To the design office,

We build small surface-mount lines and sell them through dealers to contract assemblers. We need our own inline solder paste printer for the head of these lines, 200 a year. A dealer's fitter should be able to place it, level it and connect it without us.

Boards arrive from the left and leave to the right at 900 mm above the floor. Their front edge always runs on the same line, and 5 mm along the front and rear edges is free of parts. The machines next to it take boards from 50 x 50 to 510 x 460 mm and up to 3 kg, so the printer must too. Parts may hang 18 mm below the board. Boards are handed over by Ethernet to IPC Hermes.

Customers own stencils in frames of 650 x 550 and 750 x 650 mm, 30 mm high. Printing must work in both directions at up to 150 mm/s, with up to 200 N on the squeegee. The attack angle must be settable from 45 to 65 degrees in the job's recipe. Boards may stop up to 4 mm and 1.5 degrees out of place, yet the print must repeat within 0.025 mm either way. The stencil's underside must be cleaned without an operator.

Space is tight: at most 1,300 mm along the line, 2,050 mm deep and 2,100 mm high, everything included, and 1,250 kg. Other machines stand close on both sides, so stencil, squeegee and cleaning supplies must be changed from the front.

Sites offer single-phase 230 V at 20 A, air at 0.45 MPa and an extraction duct with a 36 mm hose for solvent vapour. Opening the machine must stop all drives, nothing may drop when the power goes, and no hand may reach a moving part while it runs.

Regards,
Product management

# The design

**What the boards and the blade demand**

1. **A fixed front edge moves the board's middle.** Between a 50 mm and a 460 mm board it shifts by (460 - 50) / 2 = 205 mm. Either the stencil or the board must make up that distance before alignment even starts.

2. **The load case is 200 N at the blade, anywhere on the board.** At the front edge of the board it acts 230 mm from the table's centre.

**Bringing every board under one stencil**

3. **The board moves and the stencil stays.** Moving the stencil would put a 750 x 650 mm frame and its clamps on the alignment axes. The frame instead lies on steel shelves hung from the two ledges that also carry the print rails. The hangers stand 752 mm apart, for a 750 mm frame. A pair of milled adapters makes the 650 x 550 mm frame up to that size.

4. **X, Y and turn are stacked.** A flat three-screw table would be lower, but it suits strokes of a few millimetres, not 205. Y travels 225 mm, which leaves 10 mm at each end for correction. X has ±10 mm. The full 10 mm serves only the hand-over, where it brings the belts' carrying run to 12 mm inside the cover's face; in alignment X stays within 5 mm and turn within 2°.

5. **Turning uses a crossed-roller ring and a tangential screw.** The screw pushes a roller in a fork at 240 mm radius: 362 N x 0.24 m = 87 N m. A ball plunger holds the roller against one prong, which takes out its play.

6. **Four screws lift the table.** One central screw would leave 200 N x 0.23 m = 46 N m to the guide bushings and their play. With four, a force at the front edge acts 110 mm outside the front pair and relieves the rear pair by 200 x 110 / 240 = 92 N. Each pair carries about 390 N of weight, so none lifts. One belt turns all four, so they stay in step.

7. **The table sinks 102 mm so that others can pass.** The clamp plates then lie at 820 mm, 8 mm below the cleaner's tray and 5 mm below its screw heads. Raised 23 mm, they meet the foil at 945 mm. Cameras and cleaner share one pair of rails inside the uprights, the cameras parked behind and the cleaner in front.

**One blade for both directions**

8. **A single blade swings over the paste roll.** Two blades would need two lifts, and two tilting drives to set the angle. Here one drive sets the angle and reverses the blade. The end dams pass 35 mm above the foil as it swings.

9. **Swing torque.** At 65° the edge stands 32 mm ahead of the axis: 200 N x 0.032 m = 6.4 N m. The 100 W motor gives 0.32 x 50 x 0.65 = 10.4 N m through a strain wave reducer and four case-hardened spur gears.

10. **The force comes through springs.** A screw lowers a yoke, and the head floats in it by 8 mm. The springs are specified for 4 N plus 27 N/mm, so the full float gives 220 N. A load pin measures the force, and the blade levels itself by ±2° about that pin.

11. **The blade is 0.3 mm stainless spring steel, bonded to a spine that leaves 12 mm free.** At 45°, 200 N with as much drag puts 283 N across it: 283 x 12 / 4.5 mm³ = 755 MPa, under the 965 MPa or so at which full-hard 301 yields. Fatigue isn't in that sum; the blade's life at 200 N has to be worked out and tested.

12. **The print beam is a closed 80 x 70 mm extrusion with 8 mm walls.** Over 726 mm the blade's force bows it by 200 x 726³ / (48 x 69,000 x 1.65 x 10⁶) = 0.014 mm. The closed section also resists the twist from the head in front of it.

**What each axis needs and has**

| Axis | Needs | Rated |
|---|---|---|
| Table lift | about 80 kg and 200 N: 985 N | 2,870 N |
| Support lift | about 30 kg and 200 N: 494 N | 1,450 N |
| Table Y | about 190 kg to move | 1,436 N, or 7.6 m/s² before the inertia of screw and motor |
| Print stroke | 200 N if drag equals blade force | 359 N |
| Head lift | 220 N | 724 N |

Thrust is 0.9 x 2π x torque x belt ratio / lead. The moving masses are estimates.

**Making 200 a year**

13. **No piece needs its own moulding or casting tool.** Most shapes are what saws, lasers, mills, lathes and press brakes make:
- Base: S235 tube, sawn and welded. Welding distorts it, so the seats for bed and uprights are milled afterwards in one set-up.
- Bed (24 mm), uprights and ledges (19 mm): S235 plate, cut, ground and drilled.
- Screw drives: nine in two sizes, 20 mm screws with 60 mm motors and 12 mm with 40 mm, save one that a belt turns. Each size shares its milled 6061 brackets, 600 and 1,200 sets a year.
- Support plate: steel, so that magnets hold the pins.
- Print beam: 6063 extrusion, 145 m a year from a die of its own, with solid corners for its end screws.
- Covers: 1.5 mm DC01 sheet, folded and powder coated.
- Gantry rails: 1,280 mm long, tapped from underneath. The uprights' 6.5 mm holes leave each M5 screw 1.5 mm of play for pitch errors; datum pins set the line.

14. **Bought:** servos, steppers, ball screws, profile rails, roller ring, reducer, load pin, cameras, air cylinders, blower, computer, drives, safety relay and feet. The input and output board is our own.

**Cables and stopping**

15. **Most leads to moving parts run in rolling loops** beside and behind the table, behind the cameras, outside the uprights and on the right ledge. Stop button and hood switch act on a two-channel relay. It cuts the drives through two contactors in series and vents the air. All three vertical lifts have brakes.

**Assembly**

1. Weld, mill and paint the base; fit feet and bed.
2. Build the screw drives on the bench; stack Y, X, ring and turntable.
3. Add both lifts, the width drive and the conveyor.
4. Screw the gantry rails to the uprights on the bench; dowel the uprights in place; fit cameras and cleaner.
5. Fit ledges, stencil holder, beam and the bench-built head; load the cloth.
6. Fit guards, electrics, air and cables, then covers, hood and monitor.

**Service**

- Front: the stencil slides out once two stop pins are pulled. Two knobs free the blade. Cloth spindles push aside against a spring plunger and lift out. The solvent bottle stands in an outside recess.
- Rear: the drives sit behind the upper cover.
- Sides: the gantry rails' screws are reached through the side covers, so that repair means moving the machine out of the line.

**Check against the brief**

| Target | Verdict |
|---|---|
| Boards 50 x 50 to 510 x 460 mm, 3 kg | Carried and clamped: met inside the machine, as the rails open from 50 to 460 mm, the clamp plates are 520 mm long and the belts pull 2 x 0.4 / 0.0135 = 59 N; the 50 mm board's hand-over hangs on the tunnels below. Printed: **missed** beyond 300 mm of length with the blade supplied, and beyond about 395 mm of width at 65° or 440 mm at 45° |
| 18 mm under the board | **Missed** for the widest boards: the pins sink 20 mm to their stop, which leaves 2 mm, and a bare board 460 mm wide and 1.6 mm thick already sags by about that much. The support lift must sink further, by the loaded board's sag, which has to be worked out |
| 900 mm height, front edge, 5 mm edges, Hermes | Met: boards run left to right on belts at 900 mm, the front rail is fixed, and belt and guide reach 5 mm under each edge; Hermes has its socket, the hand-over is to be tested |
| Both frame sizes | Met: 750 mm between hangers 752 mm apart, 650 mm in the adapters |
| 200 N, 45 to 65° | Each met by calculation; spring rate to be tested. **Missed** together below about 57° if drag equals blade force, as the end dams then touch the foil |
| 150 mm/s, both directions | Met: 200 mm/s |
| 4 mm and 1.5° out of place | **Missed**: the stencil can lie (752 - 750) / 2 + 0.5 = 1.5 mm off between hangers and adapters, and turning a 50 mm board by 1.5° moves its middle 205 x 0.0262 = 5.4 mm, so X needs from 5.5 mm for the widest board to 10.9 mm for this one, and has 5. Its travel must grow from ±10 to ±12 mm and the controller must allow it, once room beside the uprights is worked out |
| Repeat within 0.025 mm | To be tested |
| Automatic cleaning | Provided; result to be tested |
| 1,300 x 2,050 x 2,100 mm | Met: 1,142 over the louvres, 1,841 from the stylus clip to the rear fittings, 1,878 to the tower. With the monitor at 90° and the hood open, 1,273 x 1,954 x about 1,910. **Missed** if the monitor is swung on past about 98°: up to about 1,425 along the line; the swivel needs a stop at 90° |
| 1,250 kg | Met by estimate: 1,100 kg |
| 230 V, 20 A | To be tested: an estimated 3,600 W draws 15.7 A at a power factor of 1, but 20 A at 0.78 |
| Air and extraction | Met: the cylinders' forces are reckoned at 0.45 MPa, and the exhaust spigot takes a 36 mm hose |
| Placed, levelled and connected by a fitter | Four levelling feet, four connections at the rear; to be tested |
| Changes from the front | Met only if the right-hand neighbour leaves 137 mm for the monitor. On a shorter arm above the roof, it must turn without passing the right cover, and then stand within the right pillar's 134 mm; with bracket and stylus clip it is 57 mm deep |
| Stops when opened, nothing drops | Stop: the hood's switch cuts the drives, but how far they run on isn't shown; it has to be measured, and the hood needs a lock if a hand can get there first; **missed** at the service door, which has no switch and needs one; the clamp regulator behind it, set under air, must then move outside. Drop: the three lifts have brakes, the table's loaded with 785 x 0.005 / (2π x 2) = 0.31 N m, which its data sheet must cover; but **missed** by what air holds up: as it vents, the wiper can sink 15 mm, the board's stopper pin 30 mm and the raised stencil clamps 10 mm. Pilot-operated check valves with a hand release must hold these up, and each of these cylinders needs a second hose, whose air opens its valve; to be tested |
| No hand reaches a moving part | **Missed** at the board slots, from under the base, which is open beside the bed, and at the fan beside the service door's opening, which has no finger guard. Sheet must close the base's underside, and a wire guard the fan |

**Still open before release**

- Longer boards need a longer and stiffer holder on the same two knobs, which must come with the machine. The stencil clamps leave 656 mm for it.
- The board slots stay open by 505 x 43 mm. Switched tunnels, closed onto the neighbours, must come with the machine, so that no drive runs without them; their length has to be worked out. As the belts end 12 mm inside the cover, it must stay under 50 / 2 - 12 = 13 mm, or a 50 mm board tips before it reaches the neighbour's belts.
- At 65° the head's housing trails the edge by 32 + 17 mm and reaches below the top of the stencil frame. With 48 mm for paste roll and overrun, a 650 mm frame with 30 mm bars takes boards up to 2 x (295 - 48 - 49) = 396 mm wide, and a 550 mm frame up to 296 mm. At 45° it trails by 17 + 9 mm, which gives 442 and 342 mm. At 65° the edge must stand more than 20 + 30 = 50 mm below the axis, not 37, so that the housing and the swing arms, which reach 20 mm below the axis, clear the frame; swing torque, the end dams' 35 mm of room over the foil and the print stroke, whose front end is only 0.3 mm away when a 460 mm board is started, have to be reworked.
- At 45° the end dams clear the foil by 0.57 mm. With as much drag, 200 N bends the blade by 283 x 12³ / (3 x 193,000 x 0.675) = 1.25 mm, which lets the dams down by 0.88 mm, so they rub. They clear the foil only from about 57°. Gear play of 0.8° can lower their tips, 24 mm ahead of the edge, by another 24 x 0.014 = 0.34 mm, so their flanks must go back by 1.1 mm, to leave 0.57 + 1.1 - 0.88 - 0.34 = 0.45 mm.
- Gear play leaves the blade about ±0.8°, an estimate to be tested.
- The board clamp can't go below about 23 N, so very thin boards may buckle. The buyer must name the thinnest; its buckling load has to be worked out, and smaller clamp cylinders fitted if it is lower.
- The monitor must swing aside before the hood opens, and then stands 137 mm beyond the right cover, from 1,300 mm up.

The model that follows has none of these changes yet. All hold up its release.

design.py (build123d, millimetres) builds the pieces and their assembly, and ends with product, the parts list, where each made piece names the folder of its shop programs. Its other words: bodies: what moves as one, the first standing still; joins: how the copies of a body hold; joints: a tree, each at 0 in the pose drawn; stops: copies that meet at the end of a range; loops: pins that close a linkage; couples: gears, screws, belts and cables; springs: their two ends; cables: drawn only; order: each copy with the way it comes from, and how far; show: about six seconds of the product at work; carries: the load of its use; yearly: how many are made in a year; spec: the ratings, loads, sizes and flows of such a product; drives: what moves each axis; tools: tool points with their payload; tolerances: datums, sizes and fits that matter, by piece. Part 1 of 6:

FILE: design.py
"""Compact inline solder paste printer with one swinging squeegee.

X is the board flow, Y runs from front to back, Z is up. The file holds the sizes, the modelling helpers, one function for each piece,
and then the layout, which places the pieces in their order of assembly and sets out every bolted joint once, for all its holes.
"""

import math
from collections import defaultdict, namedtuple
from contextlib import contextmanager
from functools import partial
from types import SimpleNamespace as Sizes

from build123d import *


# Body and covers
HALF_W, HALF_D, HEIGHT = 565, 880, 1370
SKIRT_Z, SEAM_Z, BROW_R = 110, 570, 80
SKIN, STOUT, PLATE_T, LIP, SEAM = 1.5, 3, 4, 15, 2  # cover sheet, bracket sheet, plate that is tapped, stiffening flange, gap between covers
INNER_X, INNER_Y, INNER_Z = HALF_W - SKIN, HALF_D - SKIN, HEIGHT - SKIN
PILLAR_X, PANEL_X, STRIP_W, STRIP_T = 431, (-426, 401), 25, 20
SIDE_SEAMS_Y, BAND_SEAM_Y, HINGE_Y = (-768, 53), -432, -228
SIDE_PANEL_Y, SLOT_Y, SLOT_Z, SHUTTER_Z = (-711, 737), (-420, 85), (784, 910), (790, 867)
COVER_SCREW_Z, SEAM_SCREW_Z, REAR_SCREW_Z, REAR_SEAM_Z = (128, 554), (157, 523), (140, 495, 545), 520
PANEL_SCREW_X, LEFT_SCREW_X, RIGHT_SCREW_X, SIDE_SCREW_Y = (-411, 374), (-530, -443), (504,), (-735, 19, 86, 841)
BROW_Z, TRIM_Z, WINDOW_Z, APRON_Z, PANE_T, WINDOW_BORDER = 1259, 1233, 923, 918, 5, 36
WINDOW_SCREW_X, WINDOW_SCREW_Z, HANDLE_X, HANDLE_SPAN = (-409, -139, 113, 383), 941, -10, 100
TRIM_STUD, PANE_HOLES = Sizes(d=6, long=16, collar=(7.5, 1)), (6, 9)  # the pane's lower and upper holes let it grow
HOOD_CHEEK_X, RIB_DEPTH, RIB_LEG, ROOF_END_Y, HOOD_SWITCH_AT = {-1: 396, 1: 371}, 45, 60, 798, (-853, 1188)
STRUT_REACH, STRUT_FOOT, STRUT_HEAD, STRUT_STROKE, HOOD_OPEN = 16, (-288, 1324), (-560, 1338), 80, 60
DOOR_X, DOOR_Z, DOOR_KNOB, DOOR_GAP = (-393, -145), (150, 527), (-159, 421), 4
FLAP_X, FLAP_Z, FLAP_KNOB = (453, 542), (927, 1048), (478, 1036)
FLAP_BOX_X, FLAP_BOX_Z, FLAP_BOX_DEPTH = (PILLAR_X + PLATE_T, 560), (898, 1061), 50
HINGE_BAR, ROOF_SCREW_Y = (2 * PILLAR_X - 10, 50, 15), (-210, -182, 280, 680)
VENT_AT, VENT_SLOT, VENT_PITCH, VENT_COUNT = (3, 245), (30, 5), (45, 9), (6, 13)
LOUVRE_AT, LOUVRE, LOUVRE_PITCH, LOUVRES = (-68, 157), (100, 16, 6), 25, 5
RECESS_X, RECESS_Z, RECESS_DEPTH, RECESS_HOSE, BOTTLE_AT = (-554, -442), (249, 535), 108, (-456, 477), (-503, -826)
GAUGE_X, GAUGE_Z, GAUGE_HOLE, GAUGE_PLAY = (-529, -475), 609, 36, 0.5
KEYPAD_X, KEYPAD_Z, KEYPAD_T, BUTTON_HOLE = (445, 545), (1058, 1247), 8, 22.3  # IEC 60947-5-1, 22 mm
BUTTONS = (("White", 518, 1218), ("Green", 472, 1188), ("Red", 518, 1188), ("White", 472, 1158), ("Amber", 518, 1158))
ESTOP_AT, ISOLATOR_AT, PLUGS_AT, PLUG_HOLE = (495, 1104), (520, 717), ((543, 875), (469, 703)), 16
SWITCH_PLATE_X, SWITCH_PLATE_Z = (446, 555), (682, 753)
MONITOR_AT, MONITOR, VESA, VESA_Z = (408, -885, 1424), (305, 228, 40), 75, 1444
SWIVEL_AT, SWIVEL_H, SWIVEL_RANGE = (535, -770), 12, 152
TOWER_AT, TOWER_POLE_D, TOWER_POLE_L, TOWER_FLANGE_D, TOWER_SOCKET_H = (-500, -194), 18, 280, 94, 56
ROOF_FITTINGS, CABLE_HOLE, DOUBLER_L, MONITOR_ARM_T = ((457, 684), (474, 684)), 14, 104, 5
MAINS_AT, AIR_AT, LINE_AT = (380, 310), (-380, 310), (-95, 330)

# Welded base: tubes as (width, height, wall); the cover rails are solid, their outriggers hollow
SILL, POST, TOP_RAIL, CROSS, BEARER, COVER_RAIL = (80, 60, 6), (80, 80, 5), (80, 100, 8), (100, 100, 8), (80, 140, 6), (40, 30, 4)
BED_SEAT, WALL_SEAT, SEAT_T, SEAT_STOCK, WALL_SEAT_Y = (440, 30), (180, 70), 20, 5, (-540, 420)  # milled after welding
BEARER_Y, CROSS_Y, OUTRIGGER_X = (-625, -170, 240, INNER_Y - 40), (-700, 650, INNER_Y - 50), 380
FRAME_FRONT_Y, SILL_TOP, BEARER_TOP = CROSS_Y[0] - CROSS[0] / 2, SKIRT_Z + SILL[1], SKIRT_Z + BEARER[1]
FOOT_X, FOOT_Y, FOOT_D, FOOT_THREAD, PAD, PAD_T = 463, (-695, 770), 160, 30, (115, 150), 25
BED_X, BED_Y, BED_T, BED_SCREW_X, BED_SCREW_Y = 330, (-650, 240), 24, (-195, -90, 90, 195), (-625, -170, 226)

# Uprights and stencil holder
WALL_T, WALL_Y, LEDGE_Z, LEDGE_X, LEDGE_Y = 19, (-820, 520), 1050, (376, 535), (-700, 440)
WALL_X, LEDGE_TOP = INNER_X - TOP_RAIL[0] - SEAT_T - WALL_T, LEDGE_Z + WALL_T
WALL_WINDOWS = ((-690, 230, 730, 935), (280, 470, 620, 930), (-620, -250, 600, 690), (-190, 180, 600, 690))
FOIL_Z, STENCIL_Y, STENCIL, STENCIL_BAR = 945, -335, (650, 550, 30), 30
STENCIL_BAY, ADAPTER_LIP, ADAPTER_HEEL, ADAPTER_PLAY = (750, 650), (296, 330, 6), (8, 1), 0.5
SHELF_X, SHELF_Y, SHELF_T, SHELF_TONGUE, HANGER_T = 300, (-682, 45), 9, (241, 26), 10
STOP_PIN_X, STOP_PIN_D, STENCIL_CLAMP_PITCH, STENCIL_CLAMP_Z, STENCIL_CLAMP_TRAVEL = (-302, -260), 12, 500, 1000, 10

# Profile rails, ball screws, ball bushings and motors, to their catalogues
RAIL_20 = Sizes(size=20, high=17.5, under=6, top=30, wide=44, long=77, holes=(36, 32), screw=5, rail_screw=5, rail_hole=6,
                seat=9, grams=300, per_mm=2.2)
RAIL_15 = Sizes(size=15, high=12.5, under=4, top=24, wide=34, long=57, holes=(26, 26), screw=4, rail_screw=4, rail_hole=4.5,
                seat=7, grams=150, per_mm=1.25)
RAIL_PITCH, DOWEL, DATUM_PIN_OUT, DATUM_PIN_PITCH = 60, (4, 10), 3, 240
TAPPED_RAIL = Sizes(screw=5, bite=6, hole=6.5)  # size 15, tapped from underneath; wide holes in its wall take up pitch errors
LARGE = Sizes(name="Large", d=20, journal=12, pulley_seat=16, centre=33, gap=66, wide=60, nut_d=36, nut_l=40, flange=(58, 40, 10),
              nut_holes=(41, 23), screw=5,
              support_d=36, support_l=17, support_flange=(44, 10), support_holes=31, support_screw=4, coupling=(32, 34),
              bracket_l=74,
              foot_screw=6, tail_l=18, bearing="6001", buffer_d=34, rail=RAIL_20)
SMALL = Sizes(name="Small", d=12, journal=8, pulley_seat=10, centre=23, gap=46, wide=44, nut_d=22, nut_l=28, flange=(42, 26, 8),
              nut_holes=(32, 0), screw=4,
              support_d=28, support_l=14, support_flange=(35, 9), support_holes=25, support_screw=3, coupling=(20, 26),
              bracket_l=60,
              foot_screw=5, tail_l=16, bearing="608", buffer_d=23, rail=RAIL_15)
BUFFER_T, FOOT_T, FOOT_W, LEAD_IN, COUPLING_SCREW_Z, LIFT_LEAD = 8, 10, 12, 0.5, 8, 5
FLANGE_60 = Sizes(side=60, pilot=50, shaft=14, reach=30, holes=49.5, screw=5, count=4, ear=7)
FLANGE_40 = Sizes(side=40, pilot=30, shaft=8, reach=25, holes=32.5, screw=4, count=2, ear=5)
NEMA_17 = Sizes(side=42, pilot=22, shaft=5, reach=24, holes=31, screw=3, count=4, ear=0)
Motor = namedtuple("Motor", "flange long torque grams sold_as")
MOTORS = {
    "Servo 400": Motor(FLANGE_60, 112, 1.27, 1300, "AC servo motor 200 V 400 W with 17-bit absolute encoder"),
    "Servo 200": Motor(FLANGE_60, 90, 0.64, 900, "AC servo motor 200 V 200 W with 17-bit absolute encoder"),
    "Servo 100": Motor(FLANGE_40, 88, 0.32, 500, "AC servo motor 200 V 100 W with 17-bit absolute encoder"),
    "Braked servo 400": Motor(FLANGE_60, 148, 1.27, 1800, "AC servo motor 200 V 400 W with brake and 17-bit absolute encoder"),
    "Braked servo 200": Motor(FLANGE_60, 126, 0.64, 1400, "AC servo motor 200 V 200 W with brake and 17-bit absolute encoder"),
    "Braked servo 100": Motor(FLANGE_40, 122, 0.32, 700, "AC servo motor 200 V 100 W with brake and 17-bit absolute encoder"),
    "Width stepper": Motor(FLANGE_40, 60, 0.5, 450, "closed-loop stepper motor 24 V 1.7 A 0.5 N m, with 40 mm adapter flange"),
    "Stepper": Motor(NEMA_17, 40, 0.4, 280, "stepper motor NEMA 17 24 V 1.5 A 0.4 N m"),
    "Drag brake": Motor(NEMA_17, 31, 0.05, 180, "permanent-magnet drag brake 0.05 N m, NEMA 17 face"),
}
BUSHING_20 = Sizes(d=20, outer=32, long=80, flange=(42, 8), holes=30.5, screw=5, grams=260, collar=(34, 10), spigot=(14, 12))
BUSHING_16 = Sizes(d=16, outer=28, long=70, flange=(37, 6), holes=27, screw=4, grams=190, collar=(30, 8), spigot=(10, 12))
BEARINGS = {"6001": (12, 28, 8, 17.1), "608": (8, 22, 7, 12.5), "6900": (10, 22, 6, 13.8), "6801": (12, 21, 5, 14.9)}
SPIGOT_PLAY = 0.02
TIGHT = 0.02  # an N7 seat for a pressed outer ring
PULLEY_D, PULLEY_HUB_D, PULLEY_W, PULLEY_Z, BELT_W, BELT_T = (30, 60), 24, 16, 12, 12, 2
BELT_LENGTHS = {"Table lift": 2450, "Support lift": 1870, "Rail width": 1400, "Head lift": 290}  # HTD 5M
TENSION_ARM, TENSION_REACH = (64, 20, 12), 40

# Alignment table and lifts; places in plan are measured from the table's centre
TABLE_Y, STAGE_T = -170, 14
Y_TRAVEL, X_TRAVEL, TURN_RANGE, LIFT_TRAVEL, SUPPORT_TRAVEL = (-175, 50), (-10, 10), 3, (-104, 25), (-20, 22)
LIFT_IN_HAND = 2  # between each working height and its stop
Y_BLOCKS, X_BLOCKS, Y_NUT_Y, Y_PLATE, X_PLATE = (480, 300), (300, 300), 95, (540, 380), (400, -290, 190)
RING, RING_CIRCLES, RING_SPLIT, RING_SEAT_T = (115, 240, 28), (139, 217), 178, 9
TURN_ARM, TURN_SCREW_Y, TURN_RAIL_Y, ROLLER_D, CARRIAGE_T = 240, -215, -264, 19, 10
FORK_HALF, BALL_PLUNGER = 25, Sizes(thread=6, long=15, ball=3.5, stroke=1)
BED_TOP = BEARER_TOP + SEAT_T + BED_T
Y_TOP = BED_TOP + LARGE.gap + STAGE_T
X_TOP = Y_TOP + LARGE.gap + STAGE_T
TURN_TOP = X_TOP + 2 * RING_SEAT_T + RING[2] + STAGE_T
LIFT_TOP, LIFT_T, LIFT_HALF, LIFT_Y = 720, 15, 402, (-260, 385)
LIFT_POSTS, LIFT_SCREWS, LIFT_MOTOR, IDLER_SPAN, TOOLING_HOLES = (750, 410), (750, 240), (250, 298), 80, (640, 340)
SUPPORT_POSTS, SUPPORT_SCREWS, SUPPORT_MOTOR = (320, 240), (440, 270), (-80, 303)
SUPPORT_TOP, SUPPORT_T, SUPPORT_PLATE, PIN_PITCH, PIN_COUNT = 832, 14, (510, 450), (56, 56), (5, 4)

# Conveyor: SMEMA transfer height, fixed front rail
TRANSFER_Z, DATUM_Y, BOARD, BOARD_PLAY, WIDTHS = 900, -400, (280, 250, 1.6), 0.5, (50, 460)
# At a hand-over the table runs to that end of its X travel: the rails then end 7 mm, and the belts' carrying run 12 mm, inside the covers.
# In aligning, the controller keeps X and turn together within 5 mm and 2 degrees.
CONVEYOR_HALF, CONVEYOR_Z, CONVEYOR_T, EDGE_BELT, EDGE_W, BOARD_EXIT = 548, (-36, 7.5), 10, (4, 1), 5, 720
RAIL_LOBE, RAIL_NOTCH, RAIL_FLARE = (472, -58), (345, 405, -26), (10, 3.5)
NOSE_ROLLER, IDLER_ROLLER, ROLLER_GAP, ROLLER_RIM = Sizes(d=8, screw=3, stud=8, axle=5), Sizes(d=16, screw=6, stud=19, axle=11), 0.2, 0.7
NOSE_AT = (CONVEYOR_HALF - NOSE_ROLLER.d / 2 - EDGE_BELT[1], -NOSE_ROLLER.d / 2 - EDGE_BELT[1])
WHEEL_D, WHEEL_AT, SNUB_AT, JOCKEY_AT, JOCKEY_SLOT = 26, (515, -34), (486, -26), (-515, -36), (22, 7.2)
UNDER_BOARD, FITTINGS_Z, STOPPER_X = 21, -28, 270  # room for parts on the board's underside; sensors and stopper stand below it
STAND_X, STAND, WIDTH_RAIL_X, WIDTH_SCREW_X, WIDTH_OFFSET = 290, (44, 12), 283, 326.25, 55
SUCTION_BAR, SUCTION_CHANNEL, SUCTION_HOLES = (520, 65, 11), (480, 12, 6, 22), (24, 20)
CLAMP_T, CLAMP_SLIDE_X, CLAMP_TRAVEL, STOPPER_STROKE = 3, 200, (-2.5, 2.5), 30
SUCTION_Z, CLAMP_BLOCK = 908, (44, 40, 36)

# Cameras and cleaner
GANTRY_RAIL_Z, GANTRY_SCREW_Z, GANTRY_RAIL_Y, GANTRY_BLOCK_PITCH, GANTRY_Z = 955, 1010, (-815, 465), 64, (836, 930)
LEG_X = WALL_X - SMALL.gap
CAMERA_Y, CAMERA_Y_TRAVEL, CAMERA_X_TRAVEL = 360, (-780, 0), (-280, 265)
CAMERA_LEG_W, CAMERA_BEAM_T, CAMERA_WEB_Z, CAMERA_NUT_X, CAMERAS_X = 110, 15, 905, -60, (-12, 34)
CLEANER_Y, CLEANER_TRAVEL, CLEANER_LEG_W, TRAY_T, WIPER_LIFT = -755, (0, 715), 144, 8, 15
WIPER, WIPER_Z, WIPER_SLOT, WIPER_LIP, CLOTH_T = (530, 40, 33), 889, (510, 12, 26), (4, 7.7), 0.3
ROLL_Y, ROLL_Z, ROLL_D, SPINDLE_D, SOLVENT_AT, SOLVENT_D, SOLVENT_PLAY = 45.5, 875, 50, 12, (-30, 914), 8, 0.1
CUP, PLUNGER = Sizes(d=18, hub=14, deep=12, slot=(4.2, 9)), Sizes(thread=12, long=42, pin=6, stroke=20)
SPINDLE_GAP = CUP.deep + 1
SPINDLE_L = 2 * (LEG_X - CARRIAGE_T) - SPINDLE_GAP - CUP.hub - 0.5
SUCTION_PORT, SUCTION_THREAD_L, SUCTION_BORE, BLOWER_Y, BLOWER_PORT, BLOWER_PORT_AT = 24, 13, 20, 440, 36, (45, 125, 32)
EXHAUST_AT = (BLOWER_PORT_AT[0], BEARER_TOP + PLATE_T + BLOWER_PORT_AT[2])

# Print beam and head
PRINT_TRAVEL, PRINT_RAIL_X, PRINT_SCREW_X, PRINT_BLOCK_PITCH = (-70, 610), 420, -493, 90
BEAM_Y, BEAM_Z, BEAM, BEAM_HALF, BEAM_PORTS = -430, 1162, (80, 70, 8), 363, (60, 50)
BEAM_FOOT, GUSSET, GUSSET_T = (85, 135, 12, 160), (54, 132), 6
HEAD_Y, HEAD_TRAVEL, HEAD_FLOAT, HEAD_SHAFTS, HEAD_MOTOR, HEAD_BASE_T = -550, (-70, 0), 8, (180, 0), (48, 54), 12
HEAD_COVER, HEAD_COVER_Y, HEAD_COVER_Z, HEAD_BASE_SCREWS = (300, 124), -598, (1140, 1350), (240, BEAM_PORTS[0])
HEAD_PLATE, HEAD_PLATE_Z, YOKE, YOKE_Z, SPRING = (244, 64, 8), 1131, (216, 44, 12), 1316, (24, 2.3, 24, 26)
BALANCE_SPRING = (23, 1.8, 12, 21)  # springs as (outside, wire, fitted, free)
LARGE_WASHER_T = {6: 2, 8: 4}
PIVOT_Z, PIVOT_BLOCK, LEVEL_RANGE, PIN_CARRIER = 1112, (50, 35.1, 24), 2, (44, 29, 21)
SWING_Y, SWING_Z, ATTACK, SWING_RANGE = -575, 1042, 55, (-90, 75)
HOUSING_HALF, NOSE_R, HOUSING_TOP, HOUSING_BACK, SIDE_T = 38, 18, 53, 76, 8
MODULE, GEAR_TEETH, IDLER_TEETH, GEAR_W, TRAIN_ANGLES, BACKLASH, SWING_RATIO = 1, 24, 30, 16, (86, 12, 45), 0.025, 50
IDLER_PLAY, SIDE_DOWELS, SEAT_POSITION = 0.03, ((0, 27), (40, 20)), 0.02
GEAR_BORE, KEY, IDLER_PIN, IDLER_BORE, SWING_JOURNAL = 12, (4, 14, 7.8), (8, 32), 10, 10
ARM_X, ARM_T, BAR_R, CLAMP_BAR, KNOB_X = 47, 12, 20, (214, 25, 12), 90
HOLDER, BLADE, BLADE_STRIP, DAM_T = (300, 34, 8), (300, 40, 0.3), (300, 16, 4), 8
BLADE_R = BAR_R + CLAMP_BAR[2] + HOLDER[2] + BLADE_STRIP[2]
CROSS_PIN, KNOB_SLOT, HOLDER_PIN_X, HOLDER_PIN_OUT = (4, 24), 6.6, 74, 2.5
PASTE_SENSOR_AT, PASTE_BRACKET_W = (164, 1146), 24
BEAM_PLATE, BEAM_PLATE_AT, PIVOT_HOLES, HOUSING_SCREW_AT = (78, 78, 3), (-323, 1185), (32, 2, 30), (18, 13)

# Electrics and air
CHASSIS_HALF, CHASSIS_Z, CHASSIS_SLOT_Z, DRIVE_ROW_Z, SUPPLY_ROW_Z, AMPLIFIER_PITCH, SERVOS = 420, (490, 1260), 870, 1030, 720, 55, 11
FUSE_ROW_Z, REAR_VENT_Z, REAR_FAN_X = 1215, 1160, 240
FRONT_TRAY, REAR_TRAY, GUARD, GUARD_Z = (520, -836, -668), (440, 248, 872), (928, 290), 323
GUARD_LANE_X, TOP_GUARD_Y, TOP_GUARD_SCREW_PITCH, SOLVENT_RISER = 476, (-841, -720), 50, (-530, -762)
IO_BOARD, IO_HOLES, IO_STANDOFF, PLUG_H = (160, 100, 1.6), (150, 90), 8, 12
CLEAT_PITCH, BEAM_LOOP_X, TABLE_LOOP_X = 12, 494, 296
BEAM_FOLD_Y, CAMERA_FOLD_X, CAMERA_LOOP_Y = -545, -175, (160, 195, 590)  # the last: way in, fixed end, fold
CLAMP_REGULATOR_AT, WINDOW_PASS_X, WINDOW_PASS_Z, REAR_RAIL_LOOP_X = (-290, 502), 395, 842, (438, 426)
IO_ROWS = {40: ("keypad", "paste", "board 1", "board 2", "board 3", "stencil", "tower"),
           -40: ("24 V", "valves", "pump", "fan", "link", "gauge 2", "gauge 1")}
IO_HEADERS = {name: (20 * k - 60, y) for y, names in IO_ROWS.items() for k, name in enumerate(names)} | {"relay": (64, 0)}

# Screws
PITCH = {3: 0.5, 4: 0.7, 5: 0.8, 6: 1, 8: 1.25, 10: 1.5, 12: 1.75, SUCTION_PORT: 1.5, FOOT_THREAD: 2}
CLEARANCE = {3: 3.4, 4: 4.5, 5: 5.5, 6: 6.6, 8: 9, 10: 11}
COARSE_CLEARANCE = {4: 4.8}  # ISO 273, for screws that stand far apart
CAP_HEAD = {3: (5.5, 2.5), 4: (7, 3), 5: (8.5, 4), 6: (10, 5), 8: (13, 6), 10: (16, 8)}
BUTTON_HEAD = {3: 5.7, 4: 7.6, 5: 9.5, 6: 10.5}
CLINCH = {4: (5.4, 7.9), 5: (6.4, 8.7)}
LENGTHS = (5, 6, 8, 10, 12, 14, 16, 20, 22, 25, 30, 35, 40, 45, 50, 55, 60, 65, 70)

STEEL, SHEET, ALLOY, STAINLESS = "mild steel S235", "steel DC01", "aluminium 6061-T6", "stainless steel 304"
IVORY, GREY, BLUE, DARK, BLACK = "#dcded8 paint", "#b3bdc5 paint", "#14237a paint", "#23272e paint", "#101114 plastic"
ANODISED = "#24272d anodised aluminium"
X, Y, Z = Vector(1, 0, 0), Vector(0, 1, 0), Vector(0, 0, 1)
CUT, SIDES = Mode.SUBTRACT, (-1, 1)


# ---------------------------------------------------------------- Modelling helpers

PIECES, SHAPES, HOLES = {}, {}, defaultdict(list)
Drilling = namedtuple("Drilling", "kind mouth into d depth")  # kind: plain, reamed, countersunk, tapped, or tapped through into a bore


def piece_name(function):
    return function.__name__.removeprefix("make_").replace("_", " ").capitalize()


def made(material, finish, **more):
    """Enters a piece that the shop makes in the parts list."""
    def enter(function):
        PIECES[piece_name(function)] = {"folder": function.__name__.removeprefix("make_"), "material": material, "finish": finish,
                                        **more}
        return function
    return enter


def buy(name, shape, sold_as, finish=None, grams=None, **more):
    """Enters a bought piece in the parts list."""
    entry = {"bought": sold_as, "finish": finish, "grams": grams, **more}
    PIECES.setdefault(name, {key: value for key, value in entry.items() if value is not None})
    SHAPES[name] = shape
    return name


def bought(*entry, **more):
    def enter(function):
        buy(piece_name(function), function, *entry, **more)
        return function
    return enter


def thread(d, pitch, z0, z1, male=True):
    return [{"male": male, "d": d, "pitch": pitch, "from": [0, 0, z0], "to": [0, 0, z1]}]


def grid(across, along, at=(0, 0)):
    """The corners of a rectangle about a point; two points if one side is 0."""
    return sorted({(at[0] + i * across / 2, at[1] + j * along / 2) for i in SIDES for j in SIDES})


def polar(r, degrees, at=(0, 0)):
    return at[0] + r * math.cos(math.radians(degrees)), at[1] + r * math.sin(math.radians(degrees))


def bolt_circle(d, count, start=0):
    return [polar(d / 2, start + k * 360 / count) for k in range(count)]


def diagonal(side):
    return [(-side / 2, -side / 2), (side / 2, side / 2)]


def prism(corners, z0, z1, mode=Mode.ADD, plane=Plane.XY):
    """Extrudes an outline; a corner (x, y, r) is rounded."""
    with BuildSketch() as outline:
        Polygon(*[c[:2] for c in corners], align=None)
        for x, y, r in (c for c in corners if len(c) > 2 and c[2]):
            fillet(outline.vertices().sort_by_distance((x, y, 0))[0], r)
    extrude(plane.offset(z0) * outline.sketch, z1 - z0, dir=plane.z_dir, mode=mode)


def block(x0, x1, y0, y1, z0, z1, mode=Mode.ADD, r=0, plane=Plane.XY):
    prism([(x0, y0, r), (x1, y0, r), (x1, y1, r), (x0, y1, r)], z0, z1, mode, plane)


def slab(long, wide, z0, z1, mode=Mode.ADD, r=0, at=(0, 0)):
    block(at[0] - long / 2, at[0] + long / 2, at[1] - wide / 2, at[1] + wide / 2, z0, z1, mode, r)


def rounds(d, z0, z1, spots=((0, 0),), mode=Mode.ADD, plane=Plane.XY):
    with BuildSketch() as circles:
        with Locations(*spots):
            Circle(d / 2)
    extrude(plane.offset(z0) * circles.sketch, z1 - z0, dir=plane.z_dir, mode=mode)


bores = partial(rounds, mode=CUT)


def hexagon(flats, z0, z1, mode=Mode.ADD):
    prism(bolt_circle(flats / math.cos(math.pi / 6), 6), z0, z1, mode)


def spun(profile, mode=Mode.ADD, plane=Plane.XY, at=(0, 0)):
    """Revolves a closed profile of (diameter, z) about the plane's normal."""
    with BuildSketch() as section:
        Polygon(*[(d / 2, z) for d, z in profile], align=None)
    place = plane.location * Pos(*at)
    revolve(place * (Plane.XZ * section.sketch), Axis(place.position, plane.z_dir), mode=mode)


def shaft(z0, *steps, edge=LEAD_IN):
    """A stepped shaft from z0; each step is (diameter, the z where it ends). Both ends have a lead-in."""
    profile, z = [], z0
    for d, end in steps:
        profile += [(d, z), (d, end)]
        z = end
    first, last = steps[0][0], steps[-1][0]
    spun([(0, z0), (first - 2 * edge, z0), (first, z0 + edge), *profile[1:-1], (last, z - edge), (last - 2 * edge, z), (0, z)])


def flat_r(d):
    """How far from the axis a shaft's flat lies."""
    return d / 2 - (0.5 if d <= 8 else 1)


def drive_flat(d, z0, z1):
    """The flat on a shaft's +x side, on which a hub's set screw bears."""
    block(flat_r(d), d / 2, -d / 2, d / 2, z0, z1, CUT)


def seat(d, mouth, floor, at=(0, 0), plane=Plane.XY):
    """An H7 bore with a lead-in at its mouth."""
    lead = math.copysign(LEAD_IN, floor - mouth)
    spun([(0, mouth), (d + 2 * LEAD_IN, mouth), (d, mouth + lead), (d, floor), (0, floor)], CUT, plane, at)


def box_tube(section, length):
    """Hollow section along x, lying on z = 0."""
    wide, high, wall = section
    block(-wide / 2, wide / 2, 0, high, -length / 2, length / 2, r=1.5 * wall, plane=Plane.YZ)
    block(wall - wide / 2, wide / 2 - wall, wall, high - wall, -length / 2, length / 2, CUT, wall / 2, Plane.YZ)


def bent_section(t, run, legs):
    """The section of a sheet that runs along x from the origin, then through legs of (angle, inner radius, straight length)."""
    with BuildSketch() as section:
        with BuildLine():
            ends = []
            for level in (0, t):
                tip, heading = Line((0, level), (run, level)) @ 1, 0
                for angle, r, straight in legs:
                    tip = JernArc(tip, polar(1, heading), r + (t - level if angle > 0 else level), angle) @ 1
                    heading += angle
                    tip = Line(tip, tip + Vector(polar(straight, heading))) @ 1
                ends.append(tip)
            Line((0, 0), (0, t))
            Line(*ends)
        make_face()
    return section.sketch


def flange(a, b, depth, t=SKIN, r=None, relief=0):
    """Folds the edge a to b of a sheet on z = 0 (its metal to the left) square; depth is the outside size, up if positive."""
    a, b, r = Vector(a), Vector(b), r or math.ceil(t)
    out, long, back = (b - a).normalized().cross(Z), (b - a).length, r + 2 * t
    across = Plane(b - out * back, x_dir=out, z_dir=a - b)
    block(0, back, 0, t, -relief, long + relief, CUT, plane=across)
    extrude(across * bent_section(t, t, [(math.copysign(90, depth), r, abs(depth) - r - t)]), long, dir=across.z_dir)


def screw_holes(builder, piece):
    """Drills what the layout's bolted joints ask of this piece. A tapped hole goes through where little would be left under it."""
    tools, solid = [], builder.part.solids()[0]
    for kind, mouth, into, d, depth in HOLES[piece]:
        profile = [(0, 0), (d, 0), (d, depth), (0, depth)]
        if kind == "countersunk":
            profile = [(0, 0), (d, 0), (0, d / 2)]
        elif kind == "tapped" and "folder" in PIECES[piece]:
            core, floor = d - PITCH[d], depth + 2 * PITCH[d]
            profile = [(0, 0), (d, 0), (d, depth), (core, depth), (core, floor), (0, floor + 0.3 * core)]
            if not solid.is_inside(mouth + into * (floor + d / 2 + 1)):
                profile = [(0, 0), (d, 0), (d, floor + d / 2 + 1), (0, floor + d / 2 + 1)]
        section = Face(Wire.make_polygon([(across / 2, 0, z) for across, z in profile]))
        tools.append(Plane(mouth, z_dir=into) * Solid.revolve(section, 360, Axis.Z))
    if tools:
        add(tools, mode=CUT)


def spur_gear(teeth):
    """Involute teeth of 20 degrees, one of them on +x."""
    pressure, pitch_r = math.radians(20), MODULE * teeth / 2
    base, tip, root = pitch_r * math.cos(pressure), pitch_r + MODULE, pitch_r - 1.25 * MODULE

    def half_tooth(r):
        roll = math.acos(min(base / r, 1))
        return math.degrees((math.pi * MODULE / 2 - BACKLASH) / (2 * pitch_r) + math.tan(pressure) - pressure - math.tan(roll) + roll)

    start, foot = base + 0.1 * MODULE, half_tooth(base) + math.degrees(0.2 * MODULE / root)
    with BuildSketch() as outline:
        with BuildLine():
            for middle in (k * 360 / teeth for k in range(teeth)):
                for side in SIDES:
                    flank = ThreePointArc(*[polar(r, middle + side * half_tooth(r)) for r in (start, pitch_r + 0.2 * MODULE, tip)])
                    Line(polar(root, middle + side * foot), flank @ 0)
                Line(polar(tip, middle - half_tooth(tip)), polar(tip, middle + half_tooth(tip)))
                Line(polar(root, middle + foot), polar(root, middle + 360 / teeth - foot))
        make_face()
    extrude(outline.sketch, GEAR_W, dir=Z)


def gear_train():
    """(centre, teeth, phase) from the swing shaft up to the reducer, seen from the right with the swing axis as origin."""
    train = [((0, 0), GEAR_TEETH, ATTACK)]
    for angle, teeth in zip(TRAIN_ANGLES, (IDLER_TEETH, IDLER_TEETH, GEAR_TEETH)):
        centre, before, phase = train[-1]
        train.append((polar(MODULE * (before + teeth) / 2, angle, centre), teeth,
                      angle + 180 + (180 - (phase - angle) * before) / teeth))
    return train


TRAIN = gear_train()
IDLERS_AT, REDUCER_AT = [TRAIN[1][0], TRAIN[2][0]], TRAIN[3][0]


# ---------------------------------------------------------------- Base, uprights and stencil holder

def frame_tube(piece, section, length):
    with BuildPart() as tube:
        box_tube(section, length)
        screw_holes(tube, piece)
    return tube.part


@made(STEEL, DARK)
def make_sill():
    return frame_tube("Sill", SILL, 2 * INNER_Y - COVER_RAIL[0])


@made(STEEL, DARK)
def make_post():
    return frame_tube("Post", POST, SEAM_Z - TOP_RAIL[1] - SILL_TOP)


@made(STEEL, DARK)
def make_top_rail():
    return frame_tube("Top rail", TOP_RAIL, INNER_Y - FRAME_FRONT_Y)


@made(STEEL, DARK)
def make_bearer():
    return frame_tube("Bearer", BEARER, 2 * (INNER_X - SILL[0]))


@made(STEEL, DARK)
def make_cross_tube():
    return frame_tube("Cross tube", CROSS, 2 * (INNER_X - TOP_RAIL[0]))


@made(STEEL, DARK)
def make_bed_seat():
    return plate("Bed seat", *BED_SEAT, SEAT_T, r=0)


@made(STEEL, DARK)
def make_upright_seat():
    return plate("Upright seat", *WALL_SEAT, SEAT_T, r=0)


def cover_rail(piece):
    """Solid bar, for the threads of the front covers."""
    return plate(piece, 2 * (INNER_X - SILL[2]), *COVER_RAIL[:2], r=0)


@made(STEEL, DARK)
def make_lower_cover_rail():
    return cover_rail("Lower cover rail")


@made(STEEL, DARK)
def make_upper_cover_rail():
    return cover_rail("Upper cover rail")


@made(STEEL, DARK)
def make_outrigger():
    return frame_tube("Outrigger", COVER_RAIL, INNER_Y - COVER_RAIL[0] + FRAME_FRONT_Y)


@made(STEEL, DARK, threads=thread(FOOT_THREAD, PITCH[FOOT_THREAD], 0, PAD_T, False))
def make_foot_pad():
    inboard = 45
    with BuildPart() as pad:
        block(-inboard, PAD[0] - inboard, -PAD[1] / 2, PAD[1] / 2, 0, PAD_T, r=15)
        screw_holes(pad, "Foot pad")
    return pad.part


@made(STEEL, DARK)
def make_bed():
    with BuildPart() as bed:
        block(-BED_X, BED_X, *BED_Y, 0, BED_T, r=20)
        screw_holes(bed, "Bed")
    return bed.part


def upright(piece):
    """Side wall; the conveyor reaches through its large window."""
    (front, back), bottom, step = WALL_Y, SEAM_Z - TOP_RAIL[1], SEAM_Z + 200
    with BuildPart() as wall:
        prism([(FRAME_FRONT_Y + 110, bottom, 10), (back, bottom, 10), (back, LEDGE_Z), (front, LEDGE_Z), (front, step, 20),
               (FRAME_FRONT_Y + 110, SEAM_Z + 10, 20)], 0, WALL_T)
        for window in WALL_WINDOWS:
            block(*window, 0, WALL_T, CUT, 15)
        screw_holes(wall, piece)
    return wall.part


@made(STEEL, DARK)
def make_left_upright():
    return upright("Left upright")


@made(STEEL, DARK)
def make_right_upright():
    return upright("Right upright")


def plate(piece, long, wide, t, r=5):
    """A rectangular plate about its middle, with its screw holes."""
    with BuildPart() as blank:
        slab(long, wide, 0, t, r=r)
        screw_holes(blank, piece)
    return blank.part


@made(STEEL, DARK)
def make_left_ledge():
    return plate("Left ledge", LEDGE_X[1] - LEDGE_X[0], LEDGE_Y[1] - LEDGE_Y[0], WALL_T)


@made(STEEL, DARK)
def make_right_ledge():
    return plate("Right ledge", LEDGE_X[1] - LEDGE_X[0], LEDGE_Y[1] - LEDGE_Y[0], WALL_T)


@made(STEEL, "blackened steel")
def make_shelf_hanger():
    return plate("Shelf hanger", SHELF_Y[1] - SHELF_Y[0], LEDGE_Z - FOIL_Z, HANGER_T, r=2)


def shelf(piece, side):
    """The stencil frame lies on it; the tongue in front carries the stop pins. x = 0 is the hanger's inner face."""
    (front, back), outer = SHELF_Y, side * HANGER_T
    inner, tongue = side * (SHELF_X - LEDGE_X[0]), side * (SHELF_TONGUE[0] - LEDGE_X[0])
    with BuildPart() as sheet:
        prism([(outer, front, 2), (tongue, front, 3), (tongue, front + SHELF_TONGUE[1], 3), (inner, front + SHELF_TONGUE[1], 8),
               (inner, back, 3), (outer, back, 2)], 0, SHELF_T)
        screw_holes(sheet, piece)
    return sheet.part


@made(STEEL, "nickel")
def make_left_shelf():
    return shelf("Left shelf", -1)


@made(STEEL, "nickel")
def make_right_shelf():
    return shelf("Right shelf", 1)


@made(ALLOY, ANODISED)
def make_stencil_adapter():
    """A pair makes a 650 x 550 frame up to the holder's size. Its pocket takes the frame's edge; it stands on its heel and on
    the frame, so that the clamps press its lip down on the frame."""
    (inner, lip_end, lip_t), (heel_w, heel_h), outer, half = ADAPTER_LIP, ADAPTER_HEEL, STENCIL_BAY[0] / 2, STENCIL_BAY[1] / 2
    high = STENCIL[2]
    with BuildPart() as adapter:
        prism([(inner, heel_h), (outer - heel_w, heel_h), (outer - heel_w, 0), (outer, 0), (outer, high), (lip_end, high),
               (lip_end, high + lip_t), (inner, high + lip_t)], -half, half, plane=Plane.XZ)
        slab(STENCIL[0] + 2 * ADAPTER_PLAY, STENCIL[1] + 2 * ADAPTER_PLAY, 0, high, CUT, 6.5)
    return adapter.part


@made("stainless steel 303", "stainless steel")
def make_stop_pin():
    """Drops into the shelf, and is pulled out by hand to change the stencil."""
    with BuildPart() as pin:
        shaft(-SHELF_T, (7.95, 0), (STOP_PIN_D, 22), (8, 38), edge=1)
    return pin.part


# ---------------------------------------------------------------- Pieces that all screw drives of one size share; the screw lies along x

def footed_block(size, long, high):
    slab(long, size.wide + 2 * FOOT_W, 0, FOOT_T, at=(long / 2, 0))
    slab(long, size.wide, FOOT_T, high, at=(long / 2, 0))


def drive_bracket(size, motor):
    """Holds the screw's support unit and the motor in line; the window gives access to the coupling."""
    axis, top = (0, size.centre), size.gap - 2
    with BuildPart() as bracket:
        footed_block(size, size.bracket_l, top)
        seat(size.support_d, 0, size.bracket_l, axis, Plane.YZ)
        seat(motor.pilot, size.bracket_l, size.bracket_l - 4, axis, Plane.YZ)
        slab(size.coupling[1], size.support_d / 2, size.centre + size.support_d / 3, top, CUT, 5, (size.bracket_l - motor.reach, 0))
        screw_holes(bracket, f"{size.name} drive bracket")
    return bracket.part


def tail_block(size):
    _, outer, wide, _ = BEARINGS[size.bearing]
    with BuildPart() as tail:
        footed_block(size, size.tail_l, size.centre + outer / 2 + 6)
        seat(outer, 0, wide + 2, (0, size.centre), Plane.YZ)
        bores(outer - 5, 0, size.tail_l, [(0, size.centre)], plane=Plane.YZ)
        screw_holes(tail, f"{size.name} tail block")
    return tail.part


def nut_block(size):
    with BuildPart() as holder:
        slab(size.nut_l, size.wide, size.centre - size.nut_d / 2 - 5, size.gap)
        seat(size.nut_d, -size.nut_l / 2, size.nut_l / 2, (0, size.centre), Plane.YZ)
        screw_holes(holder, f"{size.name} nut block")
    return holder.part


def block_spacer(size):
    return plate(f"{size.name} block spacer", size.rail.holes[0] + 14, size.rail.wide + 2, size.gap - size.rail.top, r=3)


@made(ALLOY, "aluminium")
def make_large_drive_bracket():
    return drive_bracket(LARGE, FLANGE_60)


@made(ALLOY, "aluminium")
def make_small_drive_bracket():
    return drive_bracket(SMALL, FLANGE_40)


@made(ALLOY, "aluminium")
def make_large_tail_block():
    return tail_block(LARGE)


@made(ALLOY, "aluminium")
def make_small_tail_block():
    return tail_block(SMALL)


@made(ALLOY, "aluminium")
def make_large_nut_block():
    return nut_block(LARGE)


@made(ALLOY, "aluminium")
def make_small_nut_block():
    return nut_block(SMALL)


@made(ALLOY, "aluminium")
def make_large_block_spacer():
    return block_spacer(LARGE)


@made(ALLOY, "aluminium")
def make_small_block_spacer():
    return block_spacer(SMALL)


# ---------------------------------------------------------------- Alignment table and lifts

@made(STEEL, "blackened steel")
def make_y_plate():
    return plate("Y plate", *Y_PLATE, STAGE_T, r=12)


@made(STEEL, "blackened steel")
def make_x_plate():
    with BuildPart() as stage:
        block(-X_PLATE[0] / 2, X_PLATE[0] / 2, *X_PLATE[1:], 0, STAGE_T, r=12)
        screw_holes(stage, "X plate")
    return stage.part


def ring_seat(piece, inner, outer):
    with BuildPart() as ring:
        rounds(outer, 0, RING_SEAT_T)
        bores(inner, 0, RING_SEAT_T)
        screw_holes(ring, piece)
    return ring.part


@made(STEEL, "blackened steel")
def make_outer_ring_seat():
    return ring_seat("Outer ring seat", RING_SPLIT + 8, RING[1] + 8)


@made(STEEL, "blackened steel")
def make_inner_ring_seat():
    return ring_seat("Inner ring seat", RING[0] - 7, RING_SPLIT - 8)


@made(STEEL, "blackened steel")
def make_turntable():
    """Base of the table lift: notched in front for the turn slider, with a lobe behind for the lift motor."""
    half, edge, waist, notch, lobe = LIFT_HALF + 3, LIFT_POSTS[1] / 2 + 30, 180, 290, 50
    motor_x, motor_y = LIFT_MOTOR
    with BuildPart() as table:
        prism([(-half, -edge, 15), (-notch - 50, -edge, 15), (-notch, -waist, 15), (notch, -waist, 15), (notch + 50, -edge, 15),
               (half, -edge, 15),
               (half, edge, 15), (motor_x + lobe, edge, 15), (motor_x + lobe, motor_y + lobe, 15),
               (motor_x - lobe, motor_y + lobe, 15),
               (motor_x - lobe, waist, 15), (-notch, waist, 15), (-notch - 50, edge, 15), (-half, edge, 15)], 0, STAGE_T)
        bores(RING[0] - 15, 0, STAGE_T)
        bores(CLEARANCE[8], 0, STAGE_T, grid(*TOOLING_HOLES))
        for spot in grid(*LIFT_SCREWS):
            seat(LARGE.support_d, STAGE_T, 0, spot)
        seat(FLANGE_60.pilot, STAGE_T, 0, LIFT_MOTOR)
        screw_holes(table, "Turntable")
    return table.part


@made("alloy steel 42CrMo4", "blackened steel")
def make_turn_fork():
    """The turn slider's roller, at the origin, runs between the prongs."""
    half, slot = FORK_HALF, ROLLER_D / 2 + 0.02
    with BuildPart() as fork:
        prism([(-half, -12, 3), (-slot, -12, 2), (-slot, 16, 7), (slot, 16, 7), (slot, -12, 2), (half, -12, 3), (half, 110, 3),
               (-half, 110, 3)], 0, CARRIAGE_T)
        screw_holes(fork, "Turn fork")
    return fork.part


@made(ALLOY, "aluminium")
def make_turn_slider():
    return plate("Turn slider", 44, 94, CARRIAGE_T, r=3)


@made(STEEL, "blackened steel")
def make_tension_arm():
    """Swings its idler, at the origin, into a lift's belt; the pivot screw clamps it."""
    with BuildPart() as arm:
        slab(*TENSION_ARM[:2], 0, TENSION_ARM[2], at=(TENSION_REACH / 2, 0))
        screw_holes(arm, "Tension arm")
    return arm.part


def post_steps(size, length):
    """A post stands on its shoulder at z = 0; the spigot below is a close fit in a reamed hole."""
    return -size.spigot[1], (size.spigot[0] - SPIGOT_PLAY, 0), (size.d, length)


def guide_post(piece, *steps):
    with BuildPart() as post:
        shaft(*steps)
        screw_holes(post, piece)
    return post.part


LIFT_POST_L = LIFT_TOP + LIFT_TRAVEL[1] + BUSHING_20.flange[1] + BUSHING_20.collar[1] - TURN_TOP
SUPPORT_POST_L = SUPPORT_TOP - SUPPORT_T + SUPPORT_TRAVEL[1] - LIFT_TOP + LIFT_T + BUSHING_16.flange[1] + BUSHING_16.collar[1]


@made("hardened shaft steel", "steel")
def make_lift_post():
    return guide_post("Lift post", *post_steps(BUSHING_20, LIFT_POST_L))


@made("hardened shaft steel", "steel")
def make_support_post():
    return guide_post("Support post", *post_steps(BUSHING_16, SUPPORT_POST_L))


@made(ALLOY, ANODISED)
def make_lift_plate():
    with BuildPart() as deck:
        block(-LIFT_HALF, LIFT_HALF, *LIFT_Y, 0, LIFT_T, r=10)
        slab(200, 160, 0, LIFT_T, CUT, 20)
        for d, spots in ((BUSHING_20.outer, grid(*LIFT_POSTS)), (BUSHING_16.outer, grid(*SUPPORT_POSTS)),
                         (SMALL.support_d, grid(*SUPPORT_SCREWS)), (FLANGE_60.pilot, [SUPPORT_MOTOR])):
            for spot in spots:
                seat(d, LIFT_T, 0, spot)
        bores(LARGE.d + 4, 0, LIFT_T, grid(*LIFT_SCREWS))
        screw_holes(deck, "Lift plate")
    return deck.part


@made(STEEL, "nickel")
def make_support_plate():
    with BuildPart() as deck:
        slab(*SUPPORT_PLATE, 0, SUPPORT_T, r=8)
        bores(SMALL.d + 3, 0, SUPPORT_T, grid(*SUPPORT_SCREWS))
        screw_holes(deck, "Support plate")
    return deck.part


@made("stainless steel 303", "stainless steel")
def make_support_pin():
    high = TRANSFER_Z - SUPPORT_TOP
    with BuildPart() as pin:
        spun([(0, 0), (15, 0), (16, 0.5), (16, high - 34), (8, high - 20), (3, high), (0, high)])
        bores(10.1, 0, 3)  # for a 10 x 3 magnet
    return pin.part


# ---------------------------------------------------------------- Conveyor; a rail's y = 0 is the transfer height and z = 0 its inner face

@made(ALLOY, ANODISED)
def make_conveyor_rail():
    """Deep at the ends for the belt's drive and jockey, notched over the lift posts, and flared where the board runs in."""
    (low, top), (lobe_x, lobe_z), (inner, outer, notch_z), (flare_l, flare_w) = CONVEYOR_Z, RAIL_LOBE, RAIL_NOTCH, RAIL_FLARE
    half = [(inner - 10, low, 3), (inner, notch_z, 3), (outer, notch_z, 3), (outer + 5, low, 3), (lobe_x, low, 3),
            (lobe_x + 15, lobe_z, 3), (CONVEYOR_HALF, lobe_z, 3), (CONVEYOR_HALF, top, 0)]
    with BuildPart() as rail:
        prism(half + [(-x, z, r) for x, z, r in half[::-1]], 0, CONVEYOR_T)
        for end in SIDES:
            prism([(end * CONVEYOR_HALF, 0), (end * CONVEYOR_HALF, flare_w), (end * (CONVEYOR_HALF - flare_l), 0)][::end], -top,
                  EDGE_BELT[1], CUT, Plane.XZ)
        bores(NEMA_17.pilot + 0.5, 0, CONVEYOR_T, [(-WHEEL_AT[0], WHEEL_AT[1])])  # NEMA 17 pilot
        with BuildSketch(), Locations((-JOCKEY_AT[0], JOCKEY_AT[1])):
            SlotOverall(*JOCKEY_SLOT, rotation=90)
        extrude(amount=CONVEYOR_T, mode=CUT)
        screw_holes(rail, "Conveyor rail")
    return rail.part


@made("acetal (POM)", "white plastic")
def make_belt_guide():
    return plate("Belt guide", 2 * (NOSE_AT[0] - NOSE_ROLLER.d), 10, EDGE_W, r=2)


@made(ALLOY, "aluminium")
def make_belt_wheel():
    tread = EDGE_BELT[0] + 0.3
    with BuildPart() as wheel:
        shaft(0, (WHEEL_D, tread), (WHEEL_D + 2 * ROLLER_RIM, tread + 1), (16, 13.5), edge=0.3)
        bores(NEMA_17.shaft, 0, 13.5)
        screw_holes(wheel, "Belt wheel")
    return wheel.part


@made(ALLOY, "aluminium")
def make_front_stand():
    return plate("Front stand", STAND[0], TRANSFER_Z - LIFT_TOP, STAND[1], r=0)


@made(ALLOY, "aluminium")
def make_rear_stand():
    return plate("Rear stand", STAND[0], TRANSFER_Z - LIFT_TOP - SMALL.gap - CARRIAGE_T, STAND[1], r=0)


@made(ALLOY, "aluminium")
def make_width_carriage():
    """The same plate serves on both sides, turned over."""
    with BuildPart() as carriage:
        block(WIDTH_RAIL_X - STAND_X - 20, WIDTH_SCREW_X - STAND_X + 22, 6, WIDTH_OFFSET + 22, 0, CARRIAGE_T, r=3)
        screw_holes(carriage, "Width carriage")
    return carriage.part


@made(ALLOY, ANODISED)
def make_suction_bar():
    """Its channel, closed by the clamp plate, sucks the foil down beside the board's edge."""
    long, wide, high = SUCTION_BAR
    channel_l, channel_w, channel_h, channel_y = SUCTION_CHANNEL
    with BuildPart() as bar:
        block(-long / 2, long / 2, 0, wide, 0, high)
        slab(channel_l, channel_w, high - channel_h, high, CUT, 5.5, (0, channel_y))
        screw_holes(bar, "Suction bar")
    return bar.part

@made(ALLOY, "aluminium")
def make_clamp_block():
    return plate("Clamp block", *CLAMP_BLOCK, r=2)


@made("stainless steel 420", "stainless steel")
def make_clamp_plate():
    count, pitch = SUCTION_HOLES
    with BuildPart() as clamp:
        block(-SUCTION_BAR[0] / 2, SUCTION_BAR[0] / 2, 0, SUCTION_BAR[1], 0, CLAMP_T, r=1)
        with Locations((0, SUCTION_CHANNEL[3], 0)), GridLocations(pitch, 0, count, 1):
            Hole(2)
        screw_holes(clamp, "Clamp plate")
    return clamp.part


# ---------------------------------------------------------------- Cameras and cleaner; a leg's y = 0 is its rail

def leg_blank(wide):
    low, shoulder, top = GANTRY_Z[0] - GANTRY_RAIL_Z, 22, GANTRY_SCREW_Z - GANTRY_RAIL_Z + 24
    prism([(-wide / 2, low), (wide / 2, low), (wide / 2, shoulder, 5), (16, top, 5), (-16, top, 5), (-wide / 2, shoulder, 5)], 0,
          CARRIAGE_T)


@made(ALLOY, ANODISED)
def make_camera_leg():
    with BuildPart() as leg:
        leg_blank(CAMERA_LEG_W)
        screw_holes(leg, "Camera leg")
    return leg.part


@made(ALLOY, ANODISED)
def make_camera_beam():
    return plate("Camera beam", 2 * LEG_X, GANTRY_Z[1] - GANTRY_Z[0], CAMERA_BEAM_T, r=3)


@made(ALLOY, ANODISED)
def make_camera_web():
    """Lies level behind the beam and ties it to both legs, so that the undriven leg follows the driven one."""
    return plate("Camera web", 2 * (LEG_X - CARRIAGE_T), CAMERA_LEG_W, CARRIAGE_T, r=3)


@made(ALLOY, ANODISED)
def make_camera_carriage():
    with BuildPart() as carriage:
        block(CAMERA_NUT_X - 22, CAMERAS_X[1] + 22, -56, 40, 0, CARRIAGE_T, r=4)
        screw_holes(carriage, "Camera carriage")
    return carriage.part


ROLLS_AT = grid(2 * ROLL_Y, 0, (0, ROLL_Z - GANTRY_RAIL_Z))


@made(ALLOY, ANODISED)
def make_cleaner_latch_leg():
    with BuildPart() as leg:
        leg_blank(CLEANER_LEG_W)
        seat(SOLVENT_D + SOLVENT_PLAY, CARRIAGE_T, 0, (SOLVENT_AT[0], SOLVENT_AT[1] - GANTRY_RAIL_Z))
        screw_holes(leg, "Cleaner latch leg")
    return leg.part


@made("stainless steel 303", "stainless steel")
def make_drive_cup():
    """Stays on the motor's or the brake's shaft. A cloth spindle's end lies in it, with its cross pin in the slot."""
    top = CUP.hub + CUP.deep
    with BuildPart() as cup:
        rounds(CUP.d, 0, top)
        bores(NEMA_17.shaft, 0, top)
        bores(SPINDLE_D + 0.2, CUP.hub, top)
        slab(CUP.slot[0], CUP.d, top - CUP.slot[1], top, CUT)
        screw_holes(cup, "Drive cup")
    return cup.part


@made(ALLOY, ANODISED)
def make_cleaner_motor_leg():
    with BuildPart() as leg:
        leg_blank(CLEANER_LEG_W)
        bores(NEMA_17.pilot + 0.5, 0, CARRIAGE_T, ROLLS_AT)  # NEMA 17 pilot
        seat(SOLVENT_D + SOLVENT_PLAY, CARRIAGE_T, 3, (-SOLVENT_AT[0], SOLVENT_AT[1] - GANTRY_RAIL_Z))
        screw_holes(leg, "Cleaner motor leg")
    return leg.part


@made(ALLOY, ANODISED)
def make_cleaner_tray():
    return plate("Cleaner tray", 2 * (LEG_X + 4), CLEANER_LEG_W - 24, TRAY_T)


@made(ALLOY, "aluminium")
def make_wiper_channel():
    with BuildPart() as channel:
        slab(*WIPER[:2], 0, WIPER[2])
        slab(*WIPER_SLOT[:2], WIPER[2] - WIPER_SLOT[2], WIPER[2], CUT, 5.5)
        core, floor = SUCTION_PORT - PITCH[SUCTION_PORT], SUCTION_THREAD_L + 3.5 * PITCH[SUCTION_PORT] - WIPER[0] / 2
        spun([(0, -WIPER[0] / 2), (core, -WIPER[0] / 2), (core, floor), (0, floor + 0.3 * core)], CUT, Plane.YZ, (0, WIPER[2] / 2))
        screw_holes(channel, "Wiper channel")
    return channel.part


@made("rubber EPDM", "black rubber")
def make_wiper_lip():
    with BuildPart() as lip:
        slab(WIPER[0], WIPER_LIP[0], 0, WIPER_LIP[1])
    return lip.part


@made(STAINLESS, "stainless steel")
def make_cloth_spindle():
    bore, floor = PLUNGER.pin + 2, SPINDLE_L + SPINDLE_GAP - PLUNGER.stroke + 0.6  # the plunger's pin bears in the drill's cone
    with BuildPart() as spindle:
        rounds(SPINDLE_D, 0, SPINDLE_L)
        spun([(0, SPINDLE_L), (bore, SPINDLE_L), (bore, floor), (0, floor - 0.3 * bore)], CUT)
        screw_holes(spindle, "Cloth spindle")
    return spindle.part
